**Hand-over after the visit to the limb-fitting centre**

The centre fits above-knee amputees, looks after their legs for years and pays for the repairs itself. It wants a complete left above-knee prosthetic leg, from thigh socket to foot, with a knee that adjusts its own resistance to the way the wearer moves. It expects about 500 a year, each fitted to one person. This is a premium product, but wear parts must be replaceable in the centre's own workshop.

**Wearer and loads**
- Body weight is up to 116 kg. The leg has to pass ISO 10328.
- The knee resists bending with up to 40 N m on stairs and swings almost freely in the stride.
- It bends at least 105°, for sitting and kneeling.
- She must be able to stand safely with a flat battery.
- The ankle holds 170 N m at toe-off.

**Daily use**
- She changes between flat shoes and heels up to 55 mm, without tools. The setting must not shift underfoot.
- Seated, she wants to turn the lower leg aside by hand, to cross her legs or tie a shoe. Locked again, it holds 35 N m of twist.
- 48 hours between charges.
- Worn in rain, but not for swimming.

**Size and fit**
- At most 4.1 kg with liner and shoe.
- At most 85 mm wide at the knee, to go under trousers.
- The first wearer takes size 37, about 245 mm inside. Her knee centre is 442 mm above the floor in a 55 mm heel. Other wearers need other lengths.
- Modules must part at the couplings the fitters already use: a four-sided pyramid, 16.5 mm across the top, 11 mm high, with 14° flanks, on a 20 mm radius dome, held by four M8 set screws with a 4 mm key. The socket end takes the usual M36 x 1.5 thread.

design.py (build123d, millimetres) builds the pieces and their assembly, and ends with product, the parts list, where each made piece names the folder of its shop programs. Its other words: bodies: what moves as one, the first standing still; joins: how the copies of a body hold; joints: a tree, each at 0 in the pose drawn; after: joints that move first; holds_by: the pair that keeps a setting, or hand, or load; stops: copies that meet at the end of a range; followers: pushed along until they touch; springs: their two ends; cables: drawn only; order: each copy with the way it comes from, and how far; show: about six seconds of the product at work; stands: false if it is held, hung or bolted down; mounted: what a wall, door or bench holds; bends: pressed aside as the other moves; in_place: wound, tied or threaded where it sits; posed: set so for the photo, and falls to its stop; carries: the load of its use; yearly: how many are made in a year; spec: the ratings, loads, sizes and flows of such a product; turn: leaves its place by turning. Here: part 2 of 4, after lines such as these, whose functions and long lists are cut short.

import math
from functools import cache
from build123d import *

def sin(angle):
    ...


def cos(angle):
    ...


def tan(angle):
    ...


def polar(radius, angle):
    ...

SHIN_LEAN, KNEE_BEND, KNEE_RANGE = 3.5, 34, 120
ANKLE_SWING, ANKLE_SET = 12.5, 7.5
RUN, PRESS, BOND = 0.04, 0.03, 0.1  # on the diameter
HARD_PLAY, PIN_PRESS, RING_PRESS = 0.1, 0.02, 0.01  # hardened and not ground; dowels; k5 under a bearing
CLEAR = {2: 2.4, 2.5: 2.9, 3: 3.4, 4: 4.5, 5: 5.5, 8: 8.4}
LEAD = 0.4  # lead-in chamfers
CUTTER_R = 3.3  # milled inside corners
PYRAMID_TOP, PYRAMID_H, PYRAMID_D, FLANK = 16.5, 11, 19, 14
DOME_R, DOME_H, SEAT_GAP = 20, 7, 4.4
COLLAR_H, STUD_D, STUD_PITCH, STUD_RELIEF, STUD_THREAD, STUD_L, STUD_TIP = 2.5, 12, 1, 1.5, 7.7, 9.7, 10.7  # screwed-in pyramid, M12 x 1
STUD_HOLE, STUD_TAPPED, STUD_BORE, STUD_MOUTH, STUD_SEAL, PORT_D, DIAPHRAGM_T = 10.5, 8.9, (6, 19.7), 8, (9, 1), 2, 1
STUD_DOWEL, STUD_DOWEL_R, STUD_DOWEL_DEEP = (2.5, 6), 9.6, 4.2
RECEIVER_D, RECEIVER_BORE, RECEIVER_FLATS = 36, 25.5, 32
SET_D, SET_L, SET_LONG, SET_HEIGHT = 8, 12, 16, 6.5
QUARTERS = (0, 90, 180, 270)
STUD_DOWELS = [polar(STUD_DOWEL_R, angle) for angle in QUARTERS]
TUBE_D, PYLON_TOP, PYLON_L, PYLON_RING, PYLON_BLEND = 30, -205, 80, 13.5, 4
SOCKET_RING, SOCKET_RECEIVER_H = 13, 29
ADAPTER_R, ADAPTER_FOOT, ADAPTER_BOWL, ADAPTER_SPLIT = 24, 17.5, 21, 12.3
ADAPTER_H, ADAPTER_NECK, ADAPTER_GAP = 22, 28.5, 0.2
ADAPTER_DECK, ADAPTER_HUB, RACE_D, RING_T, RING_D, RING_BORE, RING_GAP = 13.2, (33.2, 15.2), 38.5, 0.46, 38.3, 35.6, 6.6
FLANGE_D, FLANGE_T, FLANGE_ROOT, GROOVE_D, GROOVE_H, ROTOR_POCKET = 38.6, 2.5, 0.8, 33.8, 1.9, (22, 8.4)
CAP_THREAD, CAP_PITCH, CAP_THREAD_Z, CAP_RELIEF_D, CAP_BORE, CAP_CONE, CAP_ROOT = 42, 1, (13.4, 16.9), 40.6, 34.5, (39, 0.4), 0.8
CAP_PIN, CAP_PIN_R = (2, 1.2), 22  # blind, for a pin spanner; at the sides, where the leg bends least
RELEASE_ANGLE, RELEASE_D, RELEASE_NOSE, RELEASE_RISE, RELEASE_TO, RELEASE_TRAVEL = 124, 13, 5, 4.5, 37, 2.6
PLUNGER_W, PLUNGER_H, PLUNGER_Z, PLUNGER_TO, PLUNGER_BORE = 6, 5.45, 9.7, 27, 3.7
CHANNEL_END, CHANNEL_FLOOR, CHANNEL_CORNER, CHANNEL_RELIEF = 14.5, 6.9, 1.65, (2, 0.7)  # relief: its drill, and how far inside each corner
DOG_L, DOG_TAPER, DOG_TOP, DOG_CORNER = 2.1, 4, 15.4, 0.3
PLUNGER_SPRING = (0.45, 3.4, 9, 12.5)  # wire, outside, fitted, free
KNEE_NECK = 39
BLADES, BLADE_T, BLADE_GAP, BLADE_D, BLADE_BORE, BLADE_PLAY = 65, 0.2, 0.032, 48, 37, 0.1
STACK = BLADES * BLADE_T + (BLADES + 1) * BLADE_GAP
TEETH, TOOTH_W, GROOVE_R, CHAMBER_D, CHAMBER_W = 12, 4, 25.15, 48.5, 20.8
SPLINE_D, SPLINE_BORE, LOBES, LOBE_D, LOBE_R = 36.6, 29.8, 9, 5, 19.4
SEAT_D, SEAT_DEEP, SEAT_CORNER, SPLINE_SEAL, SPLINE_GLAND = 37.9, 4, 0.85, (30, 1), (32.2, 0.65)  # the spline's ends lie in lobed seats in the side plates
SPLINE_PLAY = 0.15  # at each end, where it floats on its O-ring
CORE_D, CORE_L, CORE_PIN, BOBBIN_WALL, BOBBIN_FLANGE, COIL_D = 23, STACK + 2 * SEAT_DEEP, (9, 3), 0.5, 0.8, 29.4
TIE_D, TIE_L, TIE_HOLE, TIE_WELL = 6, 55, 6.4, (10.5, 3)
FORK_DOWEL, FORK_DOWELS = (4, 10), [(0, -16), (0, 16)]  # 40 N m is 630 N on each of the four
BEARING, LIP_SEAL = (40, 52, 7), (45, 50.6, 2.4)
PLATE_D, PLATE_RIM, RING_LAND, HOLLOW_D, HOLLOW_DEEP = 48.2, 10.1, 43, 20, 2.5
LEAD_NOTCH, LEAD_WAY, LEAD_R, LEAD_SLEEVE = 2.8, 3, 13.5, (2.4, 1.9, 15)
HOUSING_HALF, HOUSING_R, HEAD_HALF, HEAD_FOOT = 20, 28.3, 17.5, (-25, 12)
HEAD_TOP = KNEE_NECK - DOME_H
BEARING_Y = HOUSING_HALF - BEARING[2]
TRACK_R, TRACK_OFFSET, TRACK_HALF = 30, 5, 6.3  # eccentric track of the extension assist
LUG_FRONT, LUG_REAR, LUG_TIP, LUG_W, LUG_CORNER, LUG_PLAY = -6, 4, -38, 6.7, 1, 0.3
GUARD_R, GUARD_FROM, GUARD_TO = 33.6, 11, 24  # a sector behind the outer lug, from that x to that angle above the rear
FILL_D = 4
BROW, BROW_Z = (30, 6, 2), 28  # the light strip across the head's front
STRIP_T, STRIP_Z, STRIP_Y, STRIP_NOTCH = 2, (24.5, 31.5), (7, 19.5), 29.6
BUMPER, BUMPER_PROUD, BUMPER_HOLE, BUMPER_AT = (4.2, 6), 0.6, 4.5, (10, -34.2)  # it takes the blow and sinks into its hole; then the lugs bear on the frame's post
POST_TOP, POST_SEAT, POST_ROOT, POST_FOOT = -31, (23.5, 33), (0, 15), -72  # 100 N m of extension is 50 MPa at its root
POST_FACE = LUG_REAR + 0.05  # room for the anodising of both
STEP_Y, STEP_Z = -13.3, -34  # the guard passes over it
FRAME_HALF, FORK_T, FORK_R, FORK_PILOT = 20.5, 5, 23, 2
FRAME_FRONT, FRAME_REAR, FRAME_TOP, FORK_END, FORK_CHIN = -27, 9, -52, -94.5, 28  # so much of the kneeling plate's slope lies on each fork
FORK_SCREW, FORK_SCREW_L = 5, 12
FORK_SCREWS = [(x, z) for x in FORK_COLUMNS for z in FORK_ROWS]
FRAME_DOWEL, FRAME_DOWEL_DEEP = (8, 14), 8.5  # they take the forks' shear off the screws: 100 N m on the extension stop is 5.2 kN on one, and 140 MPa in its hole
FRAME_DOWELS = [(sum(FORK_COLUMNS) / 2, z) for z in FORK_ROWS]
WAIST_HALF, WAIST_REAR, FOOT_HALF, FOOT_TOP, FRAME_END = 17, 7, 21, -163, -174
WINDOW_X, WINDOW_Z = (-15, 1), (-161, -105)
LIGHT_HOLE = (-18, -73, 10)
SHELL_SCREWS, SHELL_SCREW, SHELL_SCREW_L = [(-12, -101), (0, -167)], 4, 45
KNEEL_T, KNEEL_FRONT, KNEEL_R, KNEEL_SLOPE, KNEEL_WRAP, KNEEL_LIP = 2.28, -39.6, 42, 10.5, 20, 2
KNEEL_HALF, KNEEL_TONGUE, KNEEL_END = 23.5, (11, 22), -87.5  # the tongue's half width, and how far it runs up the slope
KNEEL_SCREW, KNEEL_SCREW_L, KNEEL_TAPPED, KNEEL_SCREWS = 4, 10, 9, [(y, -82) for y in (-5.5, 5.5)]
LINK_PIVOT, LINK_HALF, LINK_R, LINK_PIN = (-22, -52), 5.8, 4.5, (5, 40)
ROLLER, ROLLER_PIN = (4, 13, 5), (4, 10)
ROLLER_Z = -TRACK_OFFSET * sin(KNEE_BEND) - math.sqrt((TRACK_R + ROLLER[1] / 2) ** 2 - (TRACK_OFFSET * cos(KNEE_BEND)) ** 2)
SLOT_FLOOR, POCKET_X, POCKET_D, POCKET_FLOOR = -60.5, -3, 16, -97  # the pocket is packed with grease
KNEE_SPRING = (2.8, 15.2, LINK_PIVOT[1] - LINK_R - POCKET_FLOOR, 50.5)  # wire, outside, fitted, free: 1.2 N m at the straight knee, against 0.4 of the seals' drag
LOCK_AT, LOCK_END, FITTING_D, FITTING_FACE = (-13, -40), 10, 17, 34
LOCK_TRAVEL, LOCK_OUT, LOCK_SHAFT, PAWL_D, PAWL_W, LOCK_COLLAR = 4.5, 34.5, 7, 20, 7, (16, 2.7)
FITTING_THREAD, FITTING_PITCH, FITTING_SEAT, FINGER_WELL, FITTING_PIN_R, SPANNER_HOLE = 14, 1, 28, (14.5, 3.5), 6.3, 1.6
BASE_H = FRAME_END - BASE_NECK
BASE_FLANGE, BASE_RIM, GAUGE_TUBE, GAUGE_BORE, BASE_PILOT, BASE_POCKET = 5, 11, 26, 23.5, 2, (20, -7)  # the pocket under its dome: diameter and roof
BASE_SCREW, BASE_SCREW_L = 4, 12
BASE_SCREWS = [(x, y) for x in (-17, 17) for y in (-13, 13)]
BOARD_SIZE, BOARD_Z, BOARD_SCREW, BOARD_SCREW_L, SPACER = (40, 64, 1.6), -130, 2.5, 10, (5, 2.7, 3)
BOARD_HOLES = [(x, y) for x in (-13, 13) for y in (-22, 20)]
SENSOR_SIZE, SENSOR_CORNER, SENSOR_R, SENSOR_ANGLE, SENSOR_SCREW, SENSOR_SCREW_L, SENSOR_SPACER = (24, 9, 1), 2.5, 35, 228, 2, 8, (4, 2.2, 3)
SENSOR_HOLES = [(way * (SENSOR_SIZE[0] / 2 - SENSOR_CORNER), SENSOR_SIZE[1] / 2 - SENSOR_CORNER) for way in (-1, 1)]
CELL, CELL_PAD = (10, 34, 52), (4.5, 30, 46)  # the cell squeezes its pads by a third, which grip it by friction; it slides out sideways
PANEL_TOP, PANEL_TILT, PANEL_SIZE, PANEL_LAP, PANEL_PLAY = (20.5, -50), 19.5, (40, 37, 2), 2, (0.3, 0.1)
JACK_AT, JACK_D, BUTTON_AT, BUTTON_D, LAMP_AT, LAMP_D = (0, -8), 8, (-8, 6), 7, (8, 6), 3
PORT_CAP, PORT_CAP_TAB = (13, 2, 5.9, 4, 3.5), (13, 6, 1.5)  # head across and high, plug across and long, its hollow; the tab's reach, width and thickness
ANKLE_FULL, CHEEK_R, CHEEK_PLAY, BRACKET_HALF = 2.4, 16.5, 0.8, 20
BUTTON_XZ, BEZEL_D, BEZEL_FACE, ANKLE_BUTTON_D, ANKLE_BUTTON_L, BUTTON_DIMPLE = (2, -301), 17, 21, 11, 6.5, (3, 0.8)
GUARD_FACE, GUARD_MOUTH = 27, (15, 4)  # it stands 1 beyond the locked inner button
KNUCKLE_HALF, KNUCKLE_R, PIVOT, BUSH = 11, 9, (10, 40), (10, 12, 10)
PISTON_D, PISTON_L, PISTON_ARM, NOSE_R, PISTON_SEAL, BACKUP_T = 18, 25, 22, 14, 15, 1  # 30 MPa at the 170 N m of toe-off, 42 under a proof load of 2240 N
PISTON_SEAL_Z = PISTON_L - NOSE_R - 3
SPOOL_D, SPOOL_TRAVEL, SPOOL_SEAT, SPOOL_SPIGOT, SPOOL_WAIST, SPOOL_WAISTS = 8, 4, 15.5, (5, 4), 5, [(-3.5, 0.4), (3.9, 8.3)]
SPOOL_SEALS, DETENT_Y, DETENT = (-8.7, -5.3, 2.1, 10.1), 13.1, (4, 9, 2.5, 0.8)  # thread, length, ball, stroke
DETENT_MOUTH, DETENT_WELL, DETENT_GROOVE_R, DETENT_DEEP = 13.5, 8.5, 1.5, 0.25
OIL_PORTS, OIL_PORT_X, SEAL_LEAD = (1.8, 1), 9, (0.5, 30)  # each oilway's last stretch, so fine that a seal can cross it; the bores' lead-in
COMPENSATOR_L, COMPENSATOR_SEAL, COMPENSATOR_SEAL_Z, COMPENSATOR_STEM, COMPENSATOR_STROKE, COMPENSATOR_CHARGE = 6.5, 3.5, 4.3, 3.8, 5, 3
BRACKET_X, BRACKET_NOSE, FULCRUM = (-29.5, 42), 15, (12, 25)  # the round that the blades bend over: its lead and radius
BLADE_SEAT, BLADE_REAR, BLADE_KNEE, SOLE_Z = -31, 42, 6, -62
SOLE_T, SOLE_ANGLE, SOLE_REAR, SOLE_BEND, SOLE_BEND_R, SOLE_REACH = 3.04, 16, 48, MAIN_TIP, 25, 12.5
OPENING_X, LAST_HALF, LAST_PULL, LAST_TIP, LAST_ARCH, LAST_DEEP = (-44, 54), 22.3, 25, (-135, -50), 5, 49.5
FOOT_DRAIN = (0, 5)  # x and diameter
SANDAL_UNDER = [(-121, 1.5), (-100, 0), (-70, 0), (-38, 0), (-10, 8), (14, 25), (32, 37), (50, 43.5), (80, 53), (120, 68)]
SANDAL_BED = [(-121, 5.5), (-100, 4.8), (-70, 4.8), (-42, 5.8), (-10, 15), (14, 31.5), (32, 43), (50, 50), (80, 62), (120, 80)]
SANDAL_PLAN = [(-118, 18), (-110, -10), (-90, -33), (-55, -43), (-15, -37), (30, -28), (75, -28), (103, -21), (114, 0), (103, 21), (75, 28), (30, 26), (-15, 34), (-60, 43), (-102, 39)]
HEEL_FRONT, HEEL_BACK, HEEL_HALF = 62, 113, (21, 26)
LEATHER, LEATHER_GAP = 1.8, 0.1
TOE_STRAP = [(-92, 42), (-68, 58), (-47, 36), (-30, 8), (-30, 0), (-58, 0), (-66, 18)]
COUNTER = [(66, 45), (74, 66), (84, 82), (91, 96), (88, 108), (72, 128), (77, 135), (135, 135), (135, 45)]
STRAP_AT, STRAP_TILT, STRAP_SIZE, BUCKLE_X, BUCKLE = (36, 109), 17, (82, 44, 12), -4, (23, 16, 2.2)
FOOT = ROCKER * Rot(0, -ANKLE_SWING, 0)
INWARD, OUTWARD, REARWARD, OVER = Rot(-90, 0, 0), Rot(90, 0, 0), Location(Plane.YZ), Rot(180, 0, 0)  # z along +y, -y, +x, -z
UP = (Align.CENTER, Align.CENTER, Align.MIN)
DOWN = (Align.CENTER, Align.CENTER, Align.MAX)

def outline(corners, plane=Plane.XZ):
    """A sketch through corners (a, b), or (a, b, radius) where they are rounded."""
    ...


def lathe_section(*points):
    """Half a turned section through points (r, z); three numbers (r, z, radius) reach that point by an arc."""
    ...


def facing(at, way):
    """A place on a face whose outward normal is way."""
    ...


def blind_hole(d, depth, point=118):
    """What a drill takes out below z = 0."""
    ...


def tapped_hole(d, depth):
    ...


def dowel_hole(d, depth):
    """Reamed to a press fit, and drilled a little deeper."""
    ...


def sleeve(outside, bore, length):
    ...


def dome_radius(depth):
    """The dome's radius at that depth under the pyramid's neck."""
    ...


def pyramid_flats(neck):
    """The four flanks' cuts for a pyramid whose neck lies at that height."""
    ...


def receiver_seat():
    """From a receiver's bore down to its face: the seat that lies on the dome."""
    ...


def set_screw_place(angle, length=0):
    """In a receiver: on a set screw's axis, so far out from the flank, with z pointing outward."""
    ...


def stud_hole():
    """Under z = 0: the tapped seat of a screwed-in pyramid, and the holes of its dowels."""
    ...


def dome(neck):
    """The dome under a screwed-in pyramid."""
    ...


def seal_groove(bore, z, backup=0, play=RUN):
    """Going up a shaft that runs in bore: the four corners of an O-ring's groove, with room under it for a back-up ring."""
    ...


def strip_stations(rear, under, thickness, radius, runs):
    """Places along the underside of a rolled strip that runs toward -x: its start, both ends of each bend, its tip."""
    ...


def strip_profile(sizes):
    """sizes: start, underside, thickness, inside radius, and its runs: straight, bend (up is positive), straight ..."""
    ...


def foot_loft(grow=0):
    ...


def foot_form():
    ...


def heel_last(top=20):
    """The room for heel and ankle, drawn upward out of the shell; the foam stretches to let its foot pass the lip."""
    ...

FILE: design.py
def toe_last(length=190):
    """The room for the forefoot, drawn out backward and upward through the opening."""
    (x, z), r = LAST_TIP, LAST_HALF - 0.2
    with BuildPart() as last:
        with BuildSketch(Plane((x, 0, z), x_dir=(0, 1, 0), z_dir=(cos(LAST_PULL), 0, sin(LAST_PULL)))):
            with BuildLine():
                roof = ThreePointArc((-r, -LAST_ARCH / 2), (0, LAST_ARCH / 2), (r, -LAST_ARCH / 2))
                Polyline(roof @ 1, (r, -LAST_DEEP), (-r, -LAST_DEEP), roof @ 0)
            make_face()
        extrude(amount=length)
        bend = SOLE_BEND - (SOLE_BEND_R + SOLE_T) * tan(SOLE_ANGLE / 2)
        floor = [(-170, SOLE_Z + (bend + 170) * tan(SOLE_ANGLE)), (bend, SOLE_Z, SOLE_BEND_R + SOLE_T), (200, SOLE_Z), (200, -130), (-170, -130)]
        extrude(outline(floor), amount=40, both=True, mode=Mode.SUBTRACT)
    return last.part


def foot_drain():
    """Through the sole under the arch, along the mould's pull."""
    x, d = FOOT_DRAIN
    return Solid.make_cone(d / 2 + 0.4, d / 2, 16, Plane((x, 0, SOLE_Z + 2), z_dir=(sin(LAST_PULL), 0, -cos(LAST_PULL))))


def make_foot_shell():
    with BuildPart() as part:
        add(foot_form())
        add(heel_last(), mode=Mode.SUBTRACT)
        add(toe_last(), mode=Mode.SUBTRACT)
        add(foot_drain(), mode=Mode.SUBTRACT)
    return part.part


def side_band(lower, upper):
    with BuildPart() as band:
        with BuildSketch(Plane.XZ):
            with BuildLine():
                a, b = Spline(*lower), Spline(*upper)
                Line(a @ 0, b @ 0)
                Line(a @ 1, b @ 1)
            make_face()
        extrude(amount=60, both=True)
    return band.part


def above_footbed(sink=0):
    return side_band([(x, z - sink) for x, z in SANDAL_BED], [(SANDAL_BED[0][0], 150), (SANDAL_BED[-1][0], 150)])


def leather(region):
    """What lies round the foot within that side outline, down to the footbed."""
    with BuildPart() as part:
        extrude(outline(region), amount=60, both=True)
        add(FOOT * foot_loft(LEATHER_GAP + LEATHER), mode=Mode.INTERSECT)
        add(FOOT * foot_loft(LEATHER_GAP), mode=Mode.SUBTRACT)
        add(above_footbed(), mode=Mode.INTERSECT)
    return part.part


def make_sandal_sole():
    with BuildPart() as part:
        with BuildSketch():
            with BuildLine():
                Spline(*SANDAL_PLAN, periodic=True)
            make_face()
        extrude(amount=90)
        add(side_band(SANDAL_UNDER, SANDAL_BED), mode=Mode.INTERSECT)
        ends = [outline([(HEEL_FRONT, -half, 2), (back, -half, half - 1), (back, half, half - 1), (HEEL_FRONT, half, 2)], Plane.XY.offset(z))
                for half, back, z in ((HEEL_HALF[0], HEEL_BACK, 0), (HEEL_HALF[1], HEEL_BACK + 1, 80))]
        add(Solid.make_loft([end.wire() for end in ends], ruled=True).cut(above_footbed(1)))
    return part.part


def make_sandal_counter():
    return leather(COUNTER)


def make_toe_strap():
    return leather(TOE_STRAP)


def make_ankle_strap():
    length, width, height = STRAP_SIZE
    with BuildPart() as part:
        with BuildSketch():
            RectangleRounded(length + 2 * LEATHER, width + 2 * LEATHER, width / 2 - 2 + LEATHER)
            RectangleRounded(length, width, width / 2 - 2, mode=Mode.SUBTRACT)
        extrude(amount=height / 2, both=True)
    return part.part


def make_buckle():
    length, height, wire = BUCKLE
    with BuildPart() as part:
        with BuildSketch():
            RectangleRounded(length, height, 1.5)
            Rectangle(length - 2 * wire, height - 2 * wire, mode=Mode.SUBTRACT)
            with Locations((wire - length / 2, 0)):
                Rectangle(5, 1.5, align=(Align.MIN, Align.CENTER))  # prong
        extrude(amount=wire)
    return part.part


# ---------------------------------------------------------------- receivers, pyramids and pylon

PYLON_ENDS = (Pos(0, 0, PYLON_L) * OVER, Pos())


def set_screw_holes():
    with BuildPart() as holes:
        with Locations(*[set_screw_place(angle, 3) for angle in QUARTERS]):
            Cylinder(SET_D / 2, 20, align=UP)
    return holes.part


def pyramid_stump(neck):
    """Going up and inward: the round from which the pyramid's flanks are cut."""
    r, top = PYRAMID_D / 2, neck + PYRAMID_H
    return (r, top - LEAD), (r - LEAD, top)


def socket_receiver_section():
    r = RECEIVER_D / 2
    return (r - 1, 0), (r, 1), (r, SOCKET_RECEIVER_H - 1), (r - 1, SOCKET_RECEIVER_H), (RECEIVER_BORE / 2, SOCKET_RECEIVER_H), *receiver_seat()


def receiver_square():
    """The spanner flats between the set screws."""
    return outline([polar(RECEIVER_FLATS / math.sqrt(2), angle) for angle in QUARTERS], Plane.XY)


def make_socket_receiver():
    with BuildPart() as part:
        revolve(lathe_section(*socket_receiver_section()), Axis.Z)
        with BuildSketch():
            Circle(RECEIVER_D)
            add(receiver_square(), mode=Mode.SUBTRACT)
        extrude(amount=SOCKET_RING, mode=Mode.SUBTRACT)
        add(set_screw_holes(), mode=Mode.SUBTRACT)
    return part.part


def pylon_tube_section():
    r, ((bore, throat), (seat, _, _)) = RECEIVER_D / 2, receiver_seat()
    end = [(r - 1, 0), (r, 1), (r, PYLON_RING), (TUBE_D / 2, PYLON_RING + PYLON_BLEND)]
    return *end, *[(a, PYLON_L - z) for a, z in end[::-1]], (seat, PYLON_L), (bore, PYLON_L - throat, DOME_R), *receiver_seat()


# A double adapter in one piece, turned to the wearer's length; its lower screws are drilled at the wearer's toe-out, which is none here. 170 N m is 135 MPa in its wall.
def make_pylon_tube():
    with BuildPart() as part:
        revolve(lathe_section(*pylon_tube_section()), Axis.Z)
        with Locations(*PYLON_ENDS):
            add(set_screw_holes(), mode=Mode.SUBTRACT)
    return part.part


def pyramid_section(skin=0):
    """skin is left under the collar for the grinder."""
    r, tip, end, bore, mouth = STUD_D / 2, STUD_TIP / 2, -COLLAR_H - STUD_L, STUD_BORE[0] / 2, STUD_MOUTH / 2
    start, edge, shoulder = -COLLAR_H - STUD_THREAD, COLLAR_H - 0.5, -COLLAR_H - skin
    return ((0, end + STUD_BORE[1]), (bore, end + STUD_BORE[1]), (bore, end + (mouth - bore) / tan(SEAL_LEAD[1])), (mouth, end), (tip, end), (tip, start), (r, start + r - tip),
            (r, -COLLAR_H - STUD_RELIEF), (tip, -COLLAR_H - STUD_RELIEF), (tip, shoulder), (dome_radius(edge), shoulder), (dome_radius(edge), -edge), (PYRAMID_D / 2, 0, -DOME_R),
            *pyramid_stump(0), (0, PYRAMID_H))


# The brake's chamber leaves its stud half a diameter of thread, which strips at 45 kN; the pull on it is 12 kN at most.
# Each is fitted to its housing: tried at 40 N m, which preloads it with 18 kN, its collar is ground, 0.003 a degree, until the flanks stand square within 2 degrees at that torque.
# The dowels' holes are then drilled into the housing through the tightened collar. The dowels take the twist: 35 N m is 190 MPa of shear.
def make_pyramid():  # its bore is the diaphragm's air cushion on the knee, and the oil's reservoir on the ankle
    with BuildPart() as part:
        revolve(lathe_section(*pyramid_section()), Axis.Z)
        add(pyramid_flats(0), mode=Mode.SUBTRACT)
        with Locations(*STUD_DOWELS):
            Hole((STUD_DOWEL[0] + HARD_PLAY) / 2)
    return part.part


# ---------------------------------------------------------------- turning adapter

RING_TOP = ADAPTER_DECK + RING_T
GROOVE_TOP = RING_TOP + GROOVE_H
FLANGE_TOP = GROOVE_TOP + FLANGE_T
CAP_SEAT = FLANGE_TOP + RING_T + RUN
LATCH = Rot(0, 0, RELEASE_ANGLE)  # x along the plunger
RELEASE = LATCH * Pos(0, 0, PLUNGER_Z) * REARWARD  # z along the plunger, y up
PLUNGER_FROM, PLUNGER_UNDER = CHANNEL_END + RELEASE_TRAVEL, CHANNEL_FLOOR + RUN / 2
SPRING_SEAT = CHANNEL_END + PLUNGER_SPRING[2]
CHANNEL_RELIEFS = [LATCH * Pos(CHANNEL_END + CHANNEL_RELIEF[1], way * ((PLUNGER_W + HARD_PLAY) / 2 - CHANNEL_RELIEF[1]), CHANNEL_FLOOR) for way in (1, -1)]
CAP_PINS = [(0, way * CAP_PIN_R, ADAPTER_H) for way in (1, -1)]


def adapter_body_section():
    crest, root, bore, (start, end), hub = CAP_THREAD / 2, CAP_RELIEF_D / 2, (FLANGE_D + HARD_PLAY) / 2, CAP_THREAD_Z, ADAPTER_HUB[1]
    land = (CAP_THREAD - CAP_PITCH) / 2 - CAP_ROOT
    return ((ADAPTER_FOOT, 0), (ADAPTER_R, ADAPTER_SPLIT, -ADAPTER_BOWL), (root, ADAPTER_SPLIT), (root, start), (crest, start), (crest, end - LEAD), (root, end),
            (root, CAP_SEAT + land - root), (land, CAP_SEAT), (bore, CAP_SEAT), (bore, hub), (RECEIVER_BORE / 2, hub), *receiver_seat())

def plunger_plan(start, width, corner, z):
    half = width / 2
    return outline([(start, -half, corner), (PLUNGER_TO, -half), (PLUNGER_TO, half), (start, half, corner)], Plane.XY.offset(z))


def channel_plan():
    return plunger_plan(CHANNEL_END, PLUNGER_W + HARD_PLAY, CHANNEL_CORNER, CHANNEL_FLOOR).moved(LATCH)


def dog_flank(x):
    """A point on the flank of the plunger's dog, and of the rotor's notch. The spring seats the taper without play; it is too slight for torque to drive it out."""
    return x, PLUNGER_W / 2 - (x - PLUNGER_FROM) * tan(DOG_TAPER)


def dog_outline(start, end, z, *corner):
    (x0, y0), (x1, y1) = dog_flank(start), dog_flank(end)
    return outline([(x, y, *corner) for x, y in ((x0, -y0), (x1, -y1), (x1, y1), (x0, y0))], Plane.XY.offset(z))


def make_adapter_body():  # hardened like the other receivers: 8 kN on each set screw is 480 MPa in the web behind the plunger and 850 at its edge, against 1200 of yield
    with BuildPart() as part:
        revolve(lathe_section(*adapter_body_section()), Axis.Z)
        with Locations((0, 0, ADAPTER_DECK)):
            add(sleeve(RACE_D, ADAPTER_HUB[0], CAP_SEAT), mode=Mode.SUBTRACT)  # the race of the rotor's rim
        add(set_screw_holes(), mode=Mode.SUBTRACT)
        extrude(channel_plan(), amount=ADAPTER_H, dir=(0, 0, 1), mode=Mode.SUBTRACT)
        with Locations(*CHANNEL_RELIEFS):
            Cylinder(CHANNEL_RELIEF[0] / 2, ADAPTER_H, align=UP, mode=Mode.SUBTRACT)
    return part.part


def adapter_rotor_section():
    rim, groove, neck, pocket, roof = FLANGE_D / 2, GROOVE_D / 2, dome_radius(DOME_H), ROTOR_POCKET[0] / 2, RING_TOP + ROTOR_POCKET[1]
    return ((0, roof), (pocket, roof), (pocket, GROOVE_TOP), (groove, GROOVE_TOP), (groove, RING_TOP), (RING_D / 2, RING_TOP), (RING_D / 2, GROOVE_TOP), (rim, GROOVE_TOP),
            (rim, FLANGE_TOP), (neck + FLANGE_ROOT, FLANGE_TOP), (neck, FLANGE_TOP + FLANGE_ROOT, FLANGE_ROOT), (neck, ADAPTER_NECK - DOME_H),
            (PYRAMID_D / 2, ADAPTER_NECK, -DOME_R), *pyramid_stump(ADAPTER_NECK), (0, ADAPTER_NECK + PYRAMID_H))


def make_adapter_rotor():  # its flange takes bending between two bronze rings: 150 N m is 143 N on a mm of rim, and 350 MPa in its root's fillet
    with BuildPart() as part:
        revolve(lathe_section(*adapter_rotor_section()), Axis.Z)
        add(pyramid_flats(ADAPTER_NECK), mode=Mode.SUBTRACT)
        notch = dog_outline(CHANNEL_END, ADAPTER_R, RING_TOP).moved(LATCH)
        extrude(notch, amount=GROOVE_H, dir=(0, 0, 1), mode=Mode.SUBTRACT)  # the walking position
    return part.part


def make_upper_ring():  # lapped at assembly until the rotor turns without play
    return sleeve(RING_D, RING_BORE, RING_T)


def make_lower_ring():  # open where the dog passes
    with BuildPart() as part:
        add(make_upper_ring())
        Box(RING_D, RING_GAP, 2 * RING_T, align=(Align.MIN, Align.CENTER, Align.CENTER), mode=Mode.SUBTRACT)
    return part.part


def adapter_cap_section():
    major, minor, bore, low = CAP_THREAD / 2, (CAP_THREAD - CAP_PITCH) / 2, CAP_BORE / 2, ADAPTER_SPLIT + ADAPTER_GAP
    return ((major, low), (ADAPTER_R, low), (ADAPTER_R, ADAPTER_H - 2), (ADAPTER_R - 2, ADAPTER_H, -2), (CAP_CONE[0] / 2, ADAPTER_H), (bore, ADAPTER_H - CAP_CONE[1]),
            (bore, CAP_SEAT), (minor - CAP_ROOT, CAP_SEAT), (minor, CAP_SEAT - CAP_ROOT, CAP_ROOT), (minor, CAP_THREAD_Z[1]), (major, CAP_THREAD_Z[1]))


# In the fillet under its lip 150 N m is 390 MPa and walking 230, against 500 of endurance.
def make_adapter_cap():  # a union nut round the rotor's flange, tightened on the body's wall
    with BuildPart() as part:
        revolve(lathe_section(*adapter_cap_section()), Axis.Z)
        with Locations(*CAP_PINS):
            add(blind_hole(*CAP_PIN), mode=Mode.SUBTRACT)
    return part.part


def make_plunger():  # pressed in, its dog runs round inside the rotor's rim
    with BuildPart() as part:
        extrude(plunger_plan(PLUNGER_FROM, PLUNGER_W, DOG_CORNER, PLUNGER_UNDER), amount=PLUNGER_H, dir=(0, 0, 1))
        extrude(dog_outline(PLUNGER_FROM, PLUNGER_FROM + DOG_L, PLUNGER_UNDER, DOG_CORNER), amount=DOG_TOP - PLUNGER_UNDER, dir=(0, 0, 1))
        with Locations(facing((PLUNGER_TO, 0, PLUNGER_Z), (1, 0, 0))):
            Hole(PLUNGER_BORE / 2)
    return part.part


def release_section(start=PLUNGER_TO):
    r = RELEASE_D / 2
    return (0, start), (r, start), (r, RELEASE_TO - RELEASE_NOSE), (r - RELEASE_NOSE, RELEASE_TO, -RELEASE_NOSE), (0, RELEASE_TO)


def make_release():
    with BuildPart() as part:
        revolve(lathe_section(*release_section()), Axis.Z)
        with Locations((0, -RELEASE_RISE, SPRING_SEAT)):
            Cylinder((PLUNGER_BORE - BOND) / 2, PLUNGER_TO - SPRING_SEAT, align=UP)
    return part.part


def coil_spring(wire, outside, fitted, free):
    return sleeve(outside, outside - 2 * wire, fitted)


def make_plunger_spring():
    return coil_spring(*PLUNGER_SPRING)


# ---------------------------------------------------------------- brake

PLATE_H = HOUSING_HALF - STACK / 2


def housing_outline(track=False, lug=False, guard=False):
    """The housing's side outline: ring and head, in the middle also the eccentric track, beside that the lugs, and behind the outer lug the guard."""
    with BuildSketch(Plane.XZ) as sketch:
        Circle(HOUSING_R)
        Polygon((0, 0), (HEAD_HALF, 0), (HEAD_HALF, HEAD_TOP), (-HEAD_HALF, HEAD_TOP), HEAD_FOOT, align=None)
        if track:
            with Locations((TRACK_OFFSET, 0)):
                Circle(TRACK_R)
        if lug:
            Polygon((LUG_FRONT, 0), (LUG_FRONT, LUG_TIP), (LUG_REAR, LUG_TIP), (LUG_REAR, 0), align=None)
            with Locations(LOCK_AT):
                Circle(PAWL_D / 2 + LUG_PLAY, mode=Mode.SUBTRACT)  # lies on the lock's pawl
            fillet(sketch.vertices().sort_by_distance((LUG_REAR, LUG_TIP, 0))[0], LUG_CORNER)
            fillet([sketch.vertices().sort_by_distance((x, -HOUSING_R, 0))[0] for x in (LUG_FRONT, LUG_REAR)], CUTTER_R)
        if guard:  # keeps the pawl out while the knee is bent
            start, end = (GUARD_FROM, -math.sqrt(GUARD_R**2 - GUARD_FROM**2)), polar(GUARD_R, GUARD_TO)
            with BuildLine(mode=Mode.PRIVATE) as edge:
                ThreePointArc(start, (GUARD_R, 0), end)
                Polyline(end, polar(GUARD_FROM, GUARD_TO), (GUARD_FROM, 0), start)
            add(Face(edge.wire()))
            fillet([sketch.vertices().sort_by_distance((*at, 0))[0] for at in ((GUARD_FROM, 2 - HOUSING_R), polar(HOUSING_R, GUARD_TO))], CUTTER_R)
        fillet(sketch.vertices().sort_by_distance((HEAD_HALF, 24, 0))[0], CUTTER_R)
    return sketch.sketch


def toothed(d, width, reach):
    with BuildSketch() as sketch:
        Circle(d / 2)
        with PolarLocations(0, TEETH, start_angle=180 / TEETH):
            Rectangle(reach, width, align=(Align.MIN, Align.CENTER))
    return sketch.sketch


def make_brake_housing():  # its chamber is full of magnetorheological fluid, which is not drawn
    seat, lead = (BEARING[1] - PRESS) / 2, HOUSING_HALF - LEAD
    bore = [(0, 0), (CHAMBER_D / 2, 0), (CHAMBER_D / 2, CHAMBER_W / 2), (LIP_SEAL[1] / 2, CHAMBER_W / 2), (LIP_SEAL[1] / 2, BEARING_Y), (seat, BEARING_Y), (seat, lead),
            (seat + LEAD, HOUSING_HALF), (0, HOUSING_HALF)]
    with BuildPart() as part:
        extrude(housing_outline(), amount=HOUSING_HALF, both=True)
        extrude(housing_outline(track=True), amount=TRACK_HALF, both=True)
        for y in (TRACK_HALF + LUG_W, -TRACK_HALF):
            extrude(housing_outline(lug=True, guard=y < 0).moved(Pos(0, y, 0)), amount=LUG_W, dir=(0, -1, 0))
        revolve(dome(KNEE_NECK), Axis.Z)
        for side in (INWARD, OUTWARD):
            add(Solid.revolve(lathe_section(*bore).face(), 360, Axis.Z).moved(side), mode=Mode.SUBTRACT)
        extrude(OUTWARD * toothed(CHAMBER_D - 1, TOOTH_W, GROOVE_R), amount=CHAMBER_W / 2, both=True, mode=Mode.SUBTRACT)
        with Locations((0, 0, KNEE_NECK - COLLAR_H)):
            add(stud_hole(), mode=Mode.SUBTRACT)
            Cylinder(PORT_D / 2, 16, align=DOWN, mode=Mode.SUBTRACT)  # from the fluid to the diaphragm
        with Locations(facing((0, 0, 0), (-1, 0, 0))):
            Cylinder(FILL_D / 2, TRACK_R, align=UP, mode=Mode.SUBTRACT)
    return part.part


def make_outer_blade():
    with BuildPart() as part:
        with BuildSketch():
            add(toothed(BLADE_D, TOOTH_W - 2 * BLADE_PLAY, GROOVE_R - BLADE_PLAY))
            Circle(BLADE_BORE / 2, mode=Mode.SUBTRACT)
        extrude(amount=BLADE_T)
    return part.part


def lobed(d, lobe):
    with BuildSketch() as sketch:
        Circle(d / 2)
        with PolarLocations(LOBE_R, LOBES, start_angle=180 / LOBES):
            Circle(lobe / 2, mode=Mode.SUBTRACT)
    return sketch.sketch


def make_inner_blade():
    with BuildPart() as part:
        with BuildSketch():
            Circle(BLADE_D / 2)
            add(lobed(BLADE_BORE, LOBE_D - 2 * BLADE_PLAY), mode=Mode.SUBTRACT)
        extrude(amount=BLADE_T)
    return part.part


SPLINE_L = CORE_L - 2 * SPLINE_PLAY  # the side plates close on the core


def make_inner_spline():  # titanium, so that little current is induced in it and the field follows the coil within 2 ms
    with BuildPart() as part:
        extrude(lobed(SPLINE_D, LOBE_D), amount=SPLINE_L)
        Hole(SPLINE_BORE / 2)
        with Locations((0, 0, 0), (0, 0, SPLINE_L)):
            Cylinder(SPLINE_GLAND[0] / 2, 2 * SPLINE_GLAND[1], mode=Mode.SUBTRACT)
    return part.part


def core_section():
    r, pin, end = CORE_D / 2, (CORE_PIN[0] - RUN) / 2, CORE_L / 2 + CORE_PIN[1]
    half = [(r, CORE_L / 2), (pin, CORE_L / 2), (pin, end - LEAD), (pin - LEAD, end), (TIE_HOLE / 2, end)]
    return *[(a, -z) for a, z in half[::-1]], *half


def make_core():
    with BuildPart() as part:
        revolve(lathe_section(*core_section()), Axis.Z)
    return part.part


def bobbin_section():
    bore, rim, end = CORE_D / 2 + 0.05, SPLINE_BORE / 2 - 0.1, CORE_L / 2 - 0.02
    half = [(bore + BOBBIN_WALL, end - BOBBIN_FLANGE), (rim, end - BOBBIN_FLANGE), (rim, end), (bore, end)]
    return *[(a, -z) for a, z in half[::-1]], *half


def make_bobbin():
    with BuildPart() as part:
        revolve(lathe_section(*bobbin_section()), Axis.Z)
        with Locations((-LEAD_R, 0, 0)):
            Cylinder(LEAD_NOTCH / 2, STACK, align=UP, mode=Mode.SUBTRACT)
    return part.part


def make_coil():  # six layers of 48 turns, 2.58 high at the crossovers, under one wrap of tape
    barrel, end = bobbin_section()[4]
    with BuildPart() as part:
        revolve(lathe_section((barrel, -end), (COIL_D / 2, -end), (COIL_D / 2, end), (barrel, end)), Axis.Z)
    return part.part


def side_plate_section():
    r, track, hub, rim, land, hollow = PLATE_D / 2, LIP_SEAL[0] / 2, (BEARING[0] + RING_PRESS) / 2, PLATE_RIM - STACK / 2, BEARING_Y - STACK / 2, HOLLOW_D / 2
    return ((CORE_PIN[0] / 2, 0), (r - LEAD, 0), (r, LEAD), (r, rim), (track, rim), (track, land - 1.2), (RING_LAND / 2, land), (hub, land), (hub, PLATE_H - LEAD),
            (hub - LEAD, PLATE_H), (hollow + 0.2, PLATE_H), (hollow, PLATE_H - 0.2), (hollow, PLATE_H - HOLLOW_DEEP), (CORE_PIN[0] / 2, PLATE_H - HOLLOW_DEEP))


def spline_seat(inset=0):
    """Its lobes key the spline; the rest stands clear of it."""
    with BuildSketch() as sketch:
        add(lobed(SEAT_D - 2 * inset, LOBE_D - RUN + 2 * inset))
        fillet([v for v in sketch.vertices() if abs(v.Y) > 0.01], SEAT_CORNER)
    return sketch.sketch


def make_side_plate():  # hard-chromed where the seal's lip runs
    with BuildPart() as part:
        revolve(lathe_section(*side_plate_section()), Axis.Z)
        extrude(spline_seat(), amount=SEAT_DEEP, mode=Mode.SUBTRACT)
        with Locations(*[(x, y, PLATE_H) for x, y in FORK_DOWELS]):
            add(dowel_hole(FORK_DOWEL[0], FORK_DOWEL[1] / 2), mode=Mode.SUBTRACT)
        with Locations((-LEAD_R, 0)):
            Hole((LEAD_SLEEVE[0] + BOND) / 2)
    return part.part


def make_diaphragm():
    with BuildPart() as part:
        Cylinder(STUD_TIP / 2, DIAPHRAGM_T, align=UP)
    return part.part


def slab(length, width, thickness):
    with BuildPart() as part:
        Box(length, width, thickness, align=UP)
    return part.part


def span(pair):
    return pair[1] - pair[0]


def middle(pair):
    return (pair[0] + pair[1]) / 2


def make_flexion_strip():
    return slab(span(STRIP_Y), span(STRIP_Z), STRIP_T)


BROW_LEAN = math.degrees(math.atan2(-HEAD_HALF - HEAD_FOOT[0], HEAD_TOP - HEAD_FOOT[1]))
BROW_FACE = Location(Plane((-HEAD_HALF - (HEAD_TOP - BROW_Z) * tan(BROW_LEAN), 0, BROW_Z), x_dir=(0, 1, 0), z_dir=(-cos(BROW_LEAN), 0, sin(BROW_LEAN))))


def make_brow_strip():
    return slab(*BROW)


def cross_strip_corners():
    (low, high), half = (STRIP_Z[0], POST_SEAT[1]), STRIP_Y[1]
    return [(-half, low), (STEP_Y, low), (STEP_Y, STRIP_NOTCH), (STRIP_Y[0], STRIP_NOTCH), (STRIP_Y[0], low), (half, low), (half, high), (-half, high)]


def make_cross_strip():
    with BuildPart() as part:
        extrude(outline(cross_strip_corners(), Plane.XY), amount=STRIP_T)
    return part.part


def make_extension_bumper():
    with BuildPart() as part:
        Cone(BUMPER[0] / 2, BUMPER[0] / 2 - BUMPER[1] * tan(1), BUMPER[1], align=UP)
    return part.part


# ---------------------------------------------------------------- forks, frame and base

FLEXED = Rot(0, KNEE_RANGE, 0)
SENSOR = Rot(0, SENSOR_ANGLE, 0) * Pos(0, FRAME_HALF - SENSOR_SPACER[2], SENSOR_R) * OUTWARD  # the angle board's underside
BOARD = Pos(WAIST_REAR + SPACER[2], 0, BOARD_Z) * REARWARD  # the main board's underside
BUMPER_MOUTH = facing((POST_FACE, *BUMPER_AT), (-1, 0, 0))
LOCK_DETENT_Y = FRAME_HALF - (LOCK_TRAVEL + LOCK_COLLAR[1]) / 2  # its ball leans on one edge of the pin's collar or on the other
LOCK_DETENT_DEEP = DETENT[2] / 2 - math.sqrt(DETENT[2] ** 2 - (LOCK_TRAVEL - LOCK_COLLAR[1]) ** 2) / 2
LOCK_DETENT = Pos(LOCK_AT[0], LOCK_DETENT_Y, LOCK_AT[1] - LOCK_COLLAR[0] / 2 + LOCK_DETENT_DEEP - DETENT[3])  # the nose of its body
SENSOR_SCREWS = [(SENSOR * Pos(*at, 0)).position for at in SENSOR_HOLES]
KNEEL = Pos(FRAME_FRONT, 0, KNEEL_END) * Rot(0, 90, 0) * OVER  # the foot of the kneeling plate: -x up the shin, z forward
KNEEL_RUN = (FRAME_FRONT - KNEEL_FRONT - (2 * KNEEL_R + KNEEL_T) * (1 - cos(KNEEL_SLOPE))) / sin(KNEEL_SLOPE)
KNEEL_FLAT = -KNEEL_END - KNEEL_RUN * cos(KNEEL_SLOPE) - (2 * KNEEL_R + KNEEL_T) * sin(KNEEL_SLOPE)  # its crown lies level with the knee's axis
KNEEL_STRIP = (0, 0, KNEEL_T, KNEEL_R, [KNEEL_FLAT, KNEEL_SLOPE, KNEEL_RUN, -KNEEL_SLOPE - KNEEL_WRAP, KNEEL_LIP])


def fork_outline():
    """Its front edge carries the kneeling plate."""
    *_, bend, _, tip = strip_stations(*KNEEL_STRIP)
    chin, crown, brow = ((KNEEL * at).position for at in (bend * Pos(FORK_CHIN, 0, 0), bend * Pos(-KNEEL_R * tan((KNEEL_SLOPE + KNEEL_WRAP) / 2), 0, 0), tip))
    front = [(FRAME_FRONT, chin.Z - 10, 12), (chin.X, chin.Z, 10), (crown.X, crown.Z, KNEEL_R), (brow.X, brow.Z, 3), polar(FORK_R - 0.01, 98)]
    with BuildSketch(Plane.XZ) as sketch:
        Circle(FORK_R)
        add(outline([(FRAME_REAR, 0), (FRAME_REAR, FORK_END, 3), (FRAME_FRONT, FORK_END, 3), *front], Plane.XY))
        fillet(sketch.vertices().sort_by_distance((FRAME_REAR, -FORK_R, 0))[0], 8)
    return sketch.sketch


def fork():
    """The fork on the inner side of the leg."""
    outside, pilot = FRAME_HALF + FORK_T, (HOLLOW_D - RUN) / 2
    end = HOUSING_HALF - FORK_PILOT
    boss = lathe_section((0, end), (pilot - LEAD, end), (pilot, end + LEAD), (pilot, HOUSING_HALF), (RING_LAND / 2, HOUSING_HALF), (RING_LAND / 2, FRAME_HALF), (0, FRAME_HALF))
    with BuildPart() as part:
        extrude(fork_outline().moved(Pos(0, outside, 0)), amount=FORK_T, dir=(0, -1, 0))
        add(Solid.revolve(boss.face(), 360, Axis.Z).moved(INWARD))
        with Locations(Pos(0, outside, 0) * INWARD):
            Hole(TIE_HOLE / 2)
            with Locations(*FORK_DOWELS):
                Hole((FORK_DOWEL[0] + PIN_PRESS) / 2)
            with Locations(*[(x, -z) for x, z in FRAME_DOWELS]):
                Hole((FRAME_DOWEL[0] + PIN_PRESS) / 2)
            with Locations((LOCK_AT[0], -LOCK_AT[1])):
                Hole(FITTING_THREAD / 2)
            with Locations(*[(x, -z) for x, z in FORK_SCREWS]):
                CounterSinkHole(CLEAR[FORK_SCREW] / 2, 1.12 * FORK_SCREW, counter_sink_angle=90)
    return part.part


def make_inner_fork():
    with BuildPart() as part:
        add(fork())
        with Locations(*[facing((p.X, FRAME_HALF + FORK_T, p.Z), (0, 1, 0)) for p in SENSOR_SCREWS]):
            Hole(SENSOR_SCREW / 2)
        with Locations(facing((-LEAD_R, FRAME_HALF + FORK_T, 0), (0, 1, 0))):
            Hole(LEAD_WAY / 2)
    return part.part


def make_outer_fork():
    with BuildPart() as part:
        add(mirror(fork(), Plane.XZ, mode=Mode.PRIVATE))
        with Locations(OUTWARD * Pos(0, 0, FRAME_HALF + FORK_T)):
            Cylinder(TIE_WELL[0] / 2, TIE_WELL[1], align=DOWN, mode=Mode.SUBTRACT)
    return part.part


def frame_outline():
    seat = [(FLEXED * Pos(HEAD_HALF + 2 * STRIP_T, 0, z)).position for z in POST_SEAT]
    ear = LINK_PIVOT[1] + 5
    return outline([(-FOOT_HALF, FRAME_END), (FOOT_HALF, FRAME_END), (FOOT_HALF, FOOT_TOP, 2), (WAIST_REAR, FOOT_TOP, 5), (WAIST_REAR, FORK_END - 6, 10), (FRAME_REAR, FORK_END, 10),
                    (FRAME_REAR, POST_FOOT, 20), (POST_ROOT[1], FRAME_TOP, 20), (seat[1].X, seat[1].Z - 3), (seat[1].X, seat[1].Z), (seat[0].X, seat[0].Z), (POST_FACE, POST_TOP),
                    (POST_FACE, LUG_TIP - 1, 5), (POST_ROOT[0], FRAME_TOP, 5),
                    (LINK_PIVOT[0] + 8, FRAME_TOP, 6), (LINK_PIVOT[0] + 1, ear, 3), (FRAME_FRONT, ear, 3), (FRAME_FRONT, FORK_END, 50), (-FOOT_HALF, FOOT_TOP + 10, 50)])


def frame_window():
    (x0, x1), (z0, z1) = WINDOW_X, WINDOW_Z
    return outline([(x0, z0, CUTTER_R), (x1, z0, CUTTER_R), (x1, z1, CUTTER_R), (x0, z1, CUTTER_R)])


def make_frame():
    with BuildPart() as part:
        extrude(frame_outline(), amount=FRAME_HALF, both=True)
        with Locations(*[(0, side * (WAIST_HALF + 5), FORK_END) for side in (1, -1)]):
            Box(80, 10, 100, align=DOWN, mode=Mode.SUBTRACT)
        extrude(frame_window(), amount=FRAME_HALF, both=True, mode=Mode.SUBTRACT)  # the cell's bay
        with BuildSketch(Plane.XZ):
            for x, z, d in [LIGHT_HOLE, (*LINK_PIVOT, LINK_PIN[0] - PIN_PRESS), *[(*at, CLEAR[SHELL_SCREW]) for at in SHELL_SCREWS]]:
                with Locations((x, z)):
                    Circle(d / 2)
        extrude(amount=FRAME_HALF, both=True, mode=Mode.SUBTRACT)
        with Locations((0, 0, SLOT_FLOOR)):
            Box(80, 2 * TRACK_HALF + 0.4, 40, align=UP, mode=Mode.SUBTRACT)  # for link and track
        with Locations((POCKET_X, 0, POCKET_FLOOR)):
            Cylinder(POCKET_D / 2, POST_TOP - POCKET_FLOOR, align=UP, mode=Mode.SUBTRACT)
        with Locations((0, 0, STEP_Z)):
            Box(80, -STEP_Y, 10, align=(Align.CENTER, Align.MAX, Align.MIN), mode=Mode.SUBTRACT)
        with Locations(BUMPER_MOUTH):
            add(blind_hole(BUMPER_HOLE, BUMPER[1] - BUMPER_PROUD), mode=Mode.SUBTRACT)
        with Locations(LOCK_DETENT):
            Cylinder((DETENT[0] + BOND) / 2, DETENT[1], align=DOWN, mode=Mode.SUBTRACT)
        with Locations(*[facing((x, side * FRAME_HALF, z), (0, side, 0)) for x, z in FORK_SCREWS for side in (1, -1)]):
            add(tapped_hole(FORK_SCREW, FORK_SCREW_L - FORK_T + 1.5), mode=Mode.SUBTRACT)
        with Locations(*[facing((x, side * FRAME_HALF, z), (0, side, 0)) for x, z in FRAME_DOWELS for side in (1, -1)]):
            add(dowel_hole(FRAME_DOWEL[0], FRAME_DOWEL_DEEP), mode=Mode.SUBTRACT)
        with Locations(*[facing((FRAME_FRONT, y, z), (-1, 0, 0)) for y, z in KNEEL_SCREWS]):
            add(tapped_hole(KNEEL_SCREW, KNEEL_TAPPED), mode=Mode.SUBTRACT)
        with Locations(*[facing((x, y, FRAME_END), (0, 0, -1)) for x, y in BASE_SCREWS]):
            add(tapped_hole(BASE_SCREW, BASE_SCREW_L - BASE_FLANGE + 1.2), mode=Mode.SUBTRACT)
        with Locations((0, 0, FRAME_END)):
            Cylinder(GAUGE_TUBE / 2, BASE_PILOT + 0.2, align=UP, mode=Mode.SUBTRACT)
        with Locations(*[BOARD * Pos(x, y, -SPACER[2]) for x, y in BOARD_HOLES]):
            Cylinder(BOARD_SCREW / 2, WAIST_REAR - WINDOW_X[1] + 1, align=DOWN, mode=Mode.SUBTRACT)
    return part.part


def make_kneeling_plate():  # it bridges the forks behind the pad; the shell gives 1.5 and then bears on it, and 1140 N is 140 MPa
    half, run = KNEEL_TONGUE
    with BuildPart() as part:
        extrude(strip_profile(KNEEL_STRIP), amount=KNEEL_HALF, both=True)
        with Locations(*[strip_stations(*KNEEL_STRIP)[2] * Pos(-run, way * (half + KNEEL_HALF / 2), 0) for way in (1, -1)]):
            Box(80, KNEEL_HALF, 20, align=(Align.MIN, Align.CENTER, Align.CENTER), mode=Mode.SUBTRACT)
        with Locations(*[(KNEEL_END - z, y) for y, z in KNEEL_SCREWS]):
            Hole(CLEAR[KNEEL_SCREW] / 2)
    return part.part


def link_outline():
    (x, z), r = LINK_PIVOT, LINK_R
    return outline([(x - r, z - r, r - 0.1), (r, z - r, 2), (r, ROLLER_Z + r, r - 0.1), (-r, ROLLER_Z + r, r - 0.1), (-r, z + r, CUTTER_R), (x - r, z + r, r - 0.1)])


LINK_SLOT, LINK_SLOT_FLOOR = ROLLER[2] + 0.2, ROLLER_Z - ROLLER[1] / 2 - 0.4


def make_spring_link():
    with BuildPart() as part:
        extrude(link_outline(), amount=LINK_HALF, both=True)
        with BuildSketch(Plane.XZ):
            with Locations(LINK_PIVOT):
                Circle((LINK_PIN[0] + 0.1) / 2)
            with Locations((0, ROLLER_Z)):
                Circle((ROLLER_PIN[0] - PIN_PRESS) / 2)
        extrude(amount=LINK_HALF, both=True, mode=Mode.SUBTRACT)
        with Locations((0, 0, LINK_SLOT_FLOOR)):
            Box(20, LINK_SLOT, 20, align=UP, mode=Mode.SUBTRACT)
    return part.part


def make_knee_spring():
    return coil_spring(*KNEE_SPRING)


BASE_TURNED = 50


def sensing_base_section():
    tube, pilot, rim, under, end = GAUGE_TUBE / 2, (GAUGE_TUBE - HARD_PLAY) / 2, dome_radius(DOME_H), BASE_FLANGE - BASE_H, -BASE_H - BASE_PILOT
    floor, pocket, roof = -BASE_RIM - 2, BASE_POCKET[0] / 2, BASE_POCKET[1]
    return ((0, roof), (pocket, roof), (pocket, floor),
            (GAUGE_BORE / 2, floor), (GAUGE_BORE / 2, end), (pilot - LEAD, end), (pilot, end + LEAD), (pilot, -BASE_H), (BASE_TURNED / 2, -BASE_H),
            (BASE_TURNED / 2, under), (tube + 1.5, under), (tube, under + 1.5, 1.5), (tube, -BASE_RIM - 5), (rim, -BASE_RIM), (rim, -DOME_H), (PYRAMID_D / 2, 0, -DOME_R),
            *pyramid_stump(0), (0, PYRAMID_H))


def base_outline():
    return outline([(a * FOOT_HALF, b * WAIST_HALF, 5.5) for a, b in ((1, 1), (-1, 1), (-1, -1), (1, -1))], Plane.XY)


def make_sensing_base():
    with BuildPart() as part:
        revolve(lathe_section(*sensing_base_section()), Axis.Z)
        extrude(base_outline(), amount=50, both=True, mode=Mode.INTERSECT)
        add(pyramid_flats(0), mode=Mode.SUBTRACT)
        with Locations(*BASE_SCREWS):
            Hole(CLEAR[BASE_SCREW] / 2)
    return part.part

# ---------------------------------------------------------------- standing lock, rear panel and boards


def lock_pin_section():
    end, shaft, pawl, far = (LOCK_END - RUN) / 2, LOCK_SHAFT / 2, PAWL_D / 2, LOCK_OUT - LOCK_TRAVEL
    stop, face, collar = FRAME_HALF - LOCK_TRAVEL, PAWL_W - FRAME_HALF, LOCK_COLLAR[0] / 2
    return ((0, -LOCK_OUT), (end - LEAD, -LOCK_OUT), (end, LEAD - LOCK_OUT), (end, -FRAME_HALF), (pawl, -FRAME_HALF), (pawl, face - LEAD), (pawl - LEAD, face), (shaft, face),
            (shaft, stop - LOCK_COLLAR[1]), (collar, stop - LOCK_COLLAR[1]), (collar, stop), (end, stop), (end, far - LEAD), (end - LEAD, far), (0, far))


def make_lock_pin():  # pushed in with the knee straight, its pawl stands in the way of a lug on the housing
    with BuildPart() as part:
        revolve(lathe_section(*lock_pin_section()), Axis.Z)
    return part.part


def side_fitting_section():
    bore, thread, r, well, floor = LOCK_END / 2, FITTING_THREAD / 2, FITTING_D / 2, FINGER_WELL[0] / 2, FITTING_FACE - FINGER_WELL[1]
    return ((bore + LEAD, FRAME_HALF), (thread - 0.6, FRAME_HALF), (thread, FRAME_HALF + 0.6), (thread, FITTING_SEAT - 2), (thread - 0.7, FITTING_SEAT - 2), (thread - 0.7, FITTING_SEAT),
            (r, FITTING_SEAT), (r, FITTING_FACE - LEAD), (r - LEAD, FITTING_FACE), (well, FITTING_FACE), (well, floor), (bore + LEAD, floor), (bore, floor - LEAD),
            (bore, FRAME_HALF + LEAD))


FITTING_PINS = [(way * FITTING_PIN_R, 0, FITTING_FACE - FINGER_WELL[1]) for way in (1, -1)]


def make_side_fitting():
    with BuildPart() as part:
        revolve(lathe_section(*side_fitting_section()), Axis.Z)
        with Locations(*FITTING_PINS):
            add(blind_hole(SPANNER_HOLE, SPANNER_HOLE), mode=Mode.SUBTRACT)  # for a pin spanner
    return part.part


def plate(size, holes, corner):
    with BuildPart() as part:
        with BuildSketch():
            RectangleRounded(*size[:2], corner)
            for at, d in holes:
                with Locations(at):
                    Circle(d / 2, mode=Mode.SUBTRACT)
        extrude(amount=size[2])
    return part.part


PANEL_HOLES = [(JACK_AT, JACK_D + 0.2), (BUTTON_AT, BUTTON_D + 0.2), (LAMP_AT, LAMP_D + 0.2)]


def make_rear_panel():
    return plate(PANEL_SIZE, PANEL_HOLES, 1)


def make_port_cap():
    (head, high, plug, long, hollow), (reach, wide, thick) = PORT_CAP, PORT_CAP_TAB
    with BuildPart() as part:
        revolve(lathe_section((0, 0), (hollow / 2 - 0.1, 0), (hollow / 2, -long), (plug / 2 - LEAD, -long), (plug / 2, LEAD - long), (plug / 2, 0), (head / 2, 0), (head / 2, high - 1),
                              (head / 2 - 1, high, -1), (0, high)), Axis.Z)
        with BuildSketch():
            with Locations((reach / 2, 0)):
                SlotOverall(reach, wide)
        extrude(amount=thick)
    return part.part


def make_main_board():
    return plate(BOARD_SIZE, [(at, 2.7) for at in BOARD_HOLES], 2)


def make_angle_board():
    return plate(SENSOR_SIZE, [(at, 2.2) for at in SENSOR_HOLES], SENSOR_CORNER)


def make_cell_pad():
    return slab(*CELL_PAD[1:], CELL_PAD[0])




def piston_section():
    r, top = (PISTON_D - RUN) / 2, PISTON_L - NOSE_R
    return (0, -NOSE_R), (r, -math.sqrt(NOSE_R**2 - r * r), -NOSE_R), *seal_groove(PISTON_D, PISTON_SEAL_Z, BACKUP_T), (r, top - LEAD), (r - LEAD, top), (0, top)


def make_piston():  # the noses' centres stay on a line through the pivot, so the two pistons move by equal amounts
    with BuildPart() as part:
        revolve(lathe_section(*piston_section()), Axis.Z)
    return part.part


SPOOL_ENDS = (-SPOOL_SEAT, SPOOL_SEAT + SPOOL_TRAVEL)


def spool_section():
    r, spigot, long, (near, far), waist = (SPOOL_D - RUN) / 2, SPOOL_SPIGOT[0] / 2, SPOOL_SPIGOT[1], SPOOL_ENDS, SPOOL_WAIST / 2
    half = math.sqrt(DETENT_GROOVE_R**2 - (DETENT_GROOVE_R - DETENT_DEEP) ** 2)
    grooves = [seal_groove(SPOOL_D, y) for y in SPOOL_SEALS] + [((r, start), (waist, start), (waist, end), (r, end)) for start, end in SPOOL_WAISTS]
    detents = [p for y in (DETENT_Y, DETENT_Y + SPOOL_TRAVEL) for p in ((r, y - half), (r, y + half, DETENT_GROOVE_R))]
    return ((0, near - long), (spigot - LEAD, near - long), (spigot, near - long + LEAD), (spigot, near), (r - LEAD, near), (r, near + LEAD),
            *[p for groove in sorted(grooves) for p in groove], *detents,
            (r, far - LEAD), (r - LEAD, far), (spigot, far), (spigot, far + long - LEAD), (spigot - LEAD, far + long), (0, far + long))


def make_spool():  # drawn locked, each cylinder shut in between two seals of its own; pushed from the inner side, its waists join both to the reservoir
    with BuildPart() as part:
        revolve(lathe_section(*spool_section()), Axis.Z)
    return part.part


def ankle_button_section():
    r, bore, floor = ANKLE_BUTTON_D / 2, (SPOOL_SPIGOT[0] + BOND) / 2, SPOOL_SPIGOT[1] + 0.5
    dimple, sunk = BUTTON_DIMPLE[0] / 2, ANKLE_BUTTON_L - BUTTON_DIMPLE[1]
    return (0, floor), (bore, floor), (bore, 0), (r, 0), (r, ANKLE_BUTTON_L - 1), (r - 1, ANKLE_BUTTON_L, -1), (dimple, ANKLE_BUTTON_L), (dimple, sunk), (0, sunk)


def make_ankle_button():
    with BuildPart() as part:
        revolve(lathe_section(*ankle_button_section()), Axis.Z)
    return part.part


def bezel_section():
    r, bore, high = (BEZEL_D - BOND) / 2, ANKLE_BUTTON_D / 2 + 0.2, BEZEL_FACE - SPOOL_SEAT
    return (bore, 0), (r - LEAD, 0), (r, LEAD), (r, high - 1.5), (r - 1.5, high, -1.5), (bore, high)


def make_button_bezel():
    with BuildPart() as part:
        revolve(lathe_section(*bezel_section()), Axis.Z)
    return part.part


def guard_section():
    (bore, _), *foot = bezel_section()[:3]
    r, high, (mouth, deep) = foot[-1][0], GUARD_FACE - SPOOL_SEAT, GUARD_MOUTH
    return (bore, 0), *foot, (r, high - 0.5), (r - 0.5, high, -0.5), (mouth / 2, high), (bore, high - deep)


def make_button_guard():  # a funnel round the button that unlocks: a fingertip reaches it, the other foot doesn't
    with BuildPart() as part:
        revolve(lathe_section(*guard_section()), Axis.Z)
    return part.part


RESERVOIR_H = STUD_HOLE - STUD_L + STUD_BORE[1]
COMPENSATOR_SPRING = (0.7, 5.6, RESERVOIR_H - COMPENSATOR_L - COMPENSATOR_CHARGE, 17)  # wire, outside, fitted, free: 2.5 to 6 bar


def compensator_section():
    r, stem, top = (STUD_BORE[0] - HARD_PLAY) / 2, COMPENSATOR_STEM / 2, RESERVOIR_H - COMPENSATOR_STROKE
    return ((0, 0), (r, 0), *seal_groove(STUD_BORE[0], COMPENSATOR_SEAL_Z, play=HARD_PLAY), (r, COMPENSATOR_L), (stem, COMPENSATOR_L), (stem, top - LEAD), (stem - LEAD, top),
            (0, top))


# While the spool is open it keeps both pistons on their pads, with 85 mm3 in reserve and room for 55 more; 20 K is 40 mm3. The locked spool cuts it off from the load.
def make_compensator():
    with BuildPart() as part:
        revolve(lathe_section(*compensator_section()), Axis.Z)
    return part.part


def make_compensator_spring():
    return coil_spring(*COMPENSATOR_SPRING)


BLADE_FACE = Rot(0, -ANKLE_SWING, 0) * Pos(0, 0, BLADE_SEAT)  # the bracket's underside
CHEEK_GAP = KNUCKLE_HALF + 0.2


def bracket_corners():
    """Its side outline under the pistons' deck, from the front."""
    (front, rear), toe, heel = BRACKET_X, (BLADE_FACE * Pos(BLADE_KNEE - FULCRUM[0], 0, 0)).position, BLADE_FACE.position
    return [(front, -NOSE_R), (front, -NOSE_R - 8, 4), (toe.X, toe.Z, FULCRUM[1]), (rear, heel.Z + (rear - heel.X) * tan(ANKLE_SWING)), (rear, -NOSE_R)]


def bracket_outline():
    with BuildSketch(Plane.XZ) as sketch:
        add(outline([*bracket_corners(), (CHEEK_R - 1, -NOSE_R, CUTTER_R), (CHEEK_R - 1, 0), (1 - CHEEK_R, 0), (1 - CHEEK_R, -NOSE_R, CUTTER_R)], Plane.XY))
        Circle(CHEEK_R)
        fillet([sketch.vertices().sort_by_distance((way * CHEEK_R, -6, 0))[0] for way in (1, -1)], CUTTER_R)
    return sketch.sketch


def bracket_plan():
    (front, rear), half = BRACKET_X, BRACKET_HALF
    return outline([(front, -half, BRACKET_NOSE - 3), (rear, -half, 4), (rear, half, 4), (front, half, BRACKET_NOSE - 3)], Plane.XY)
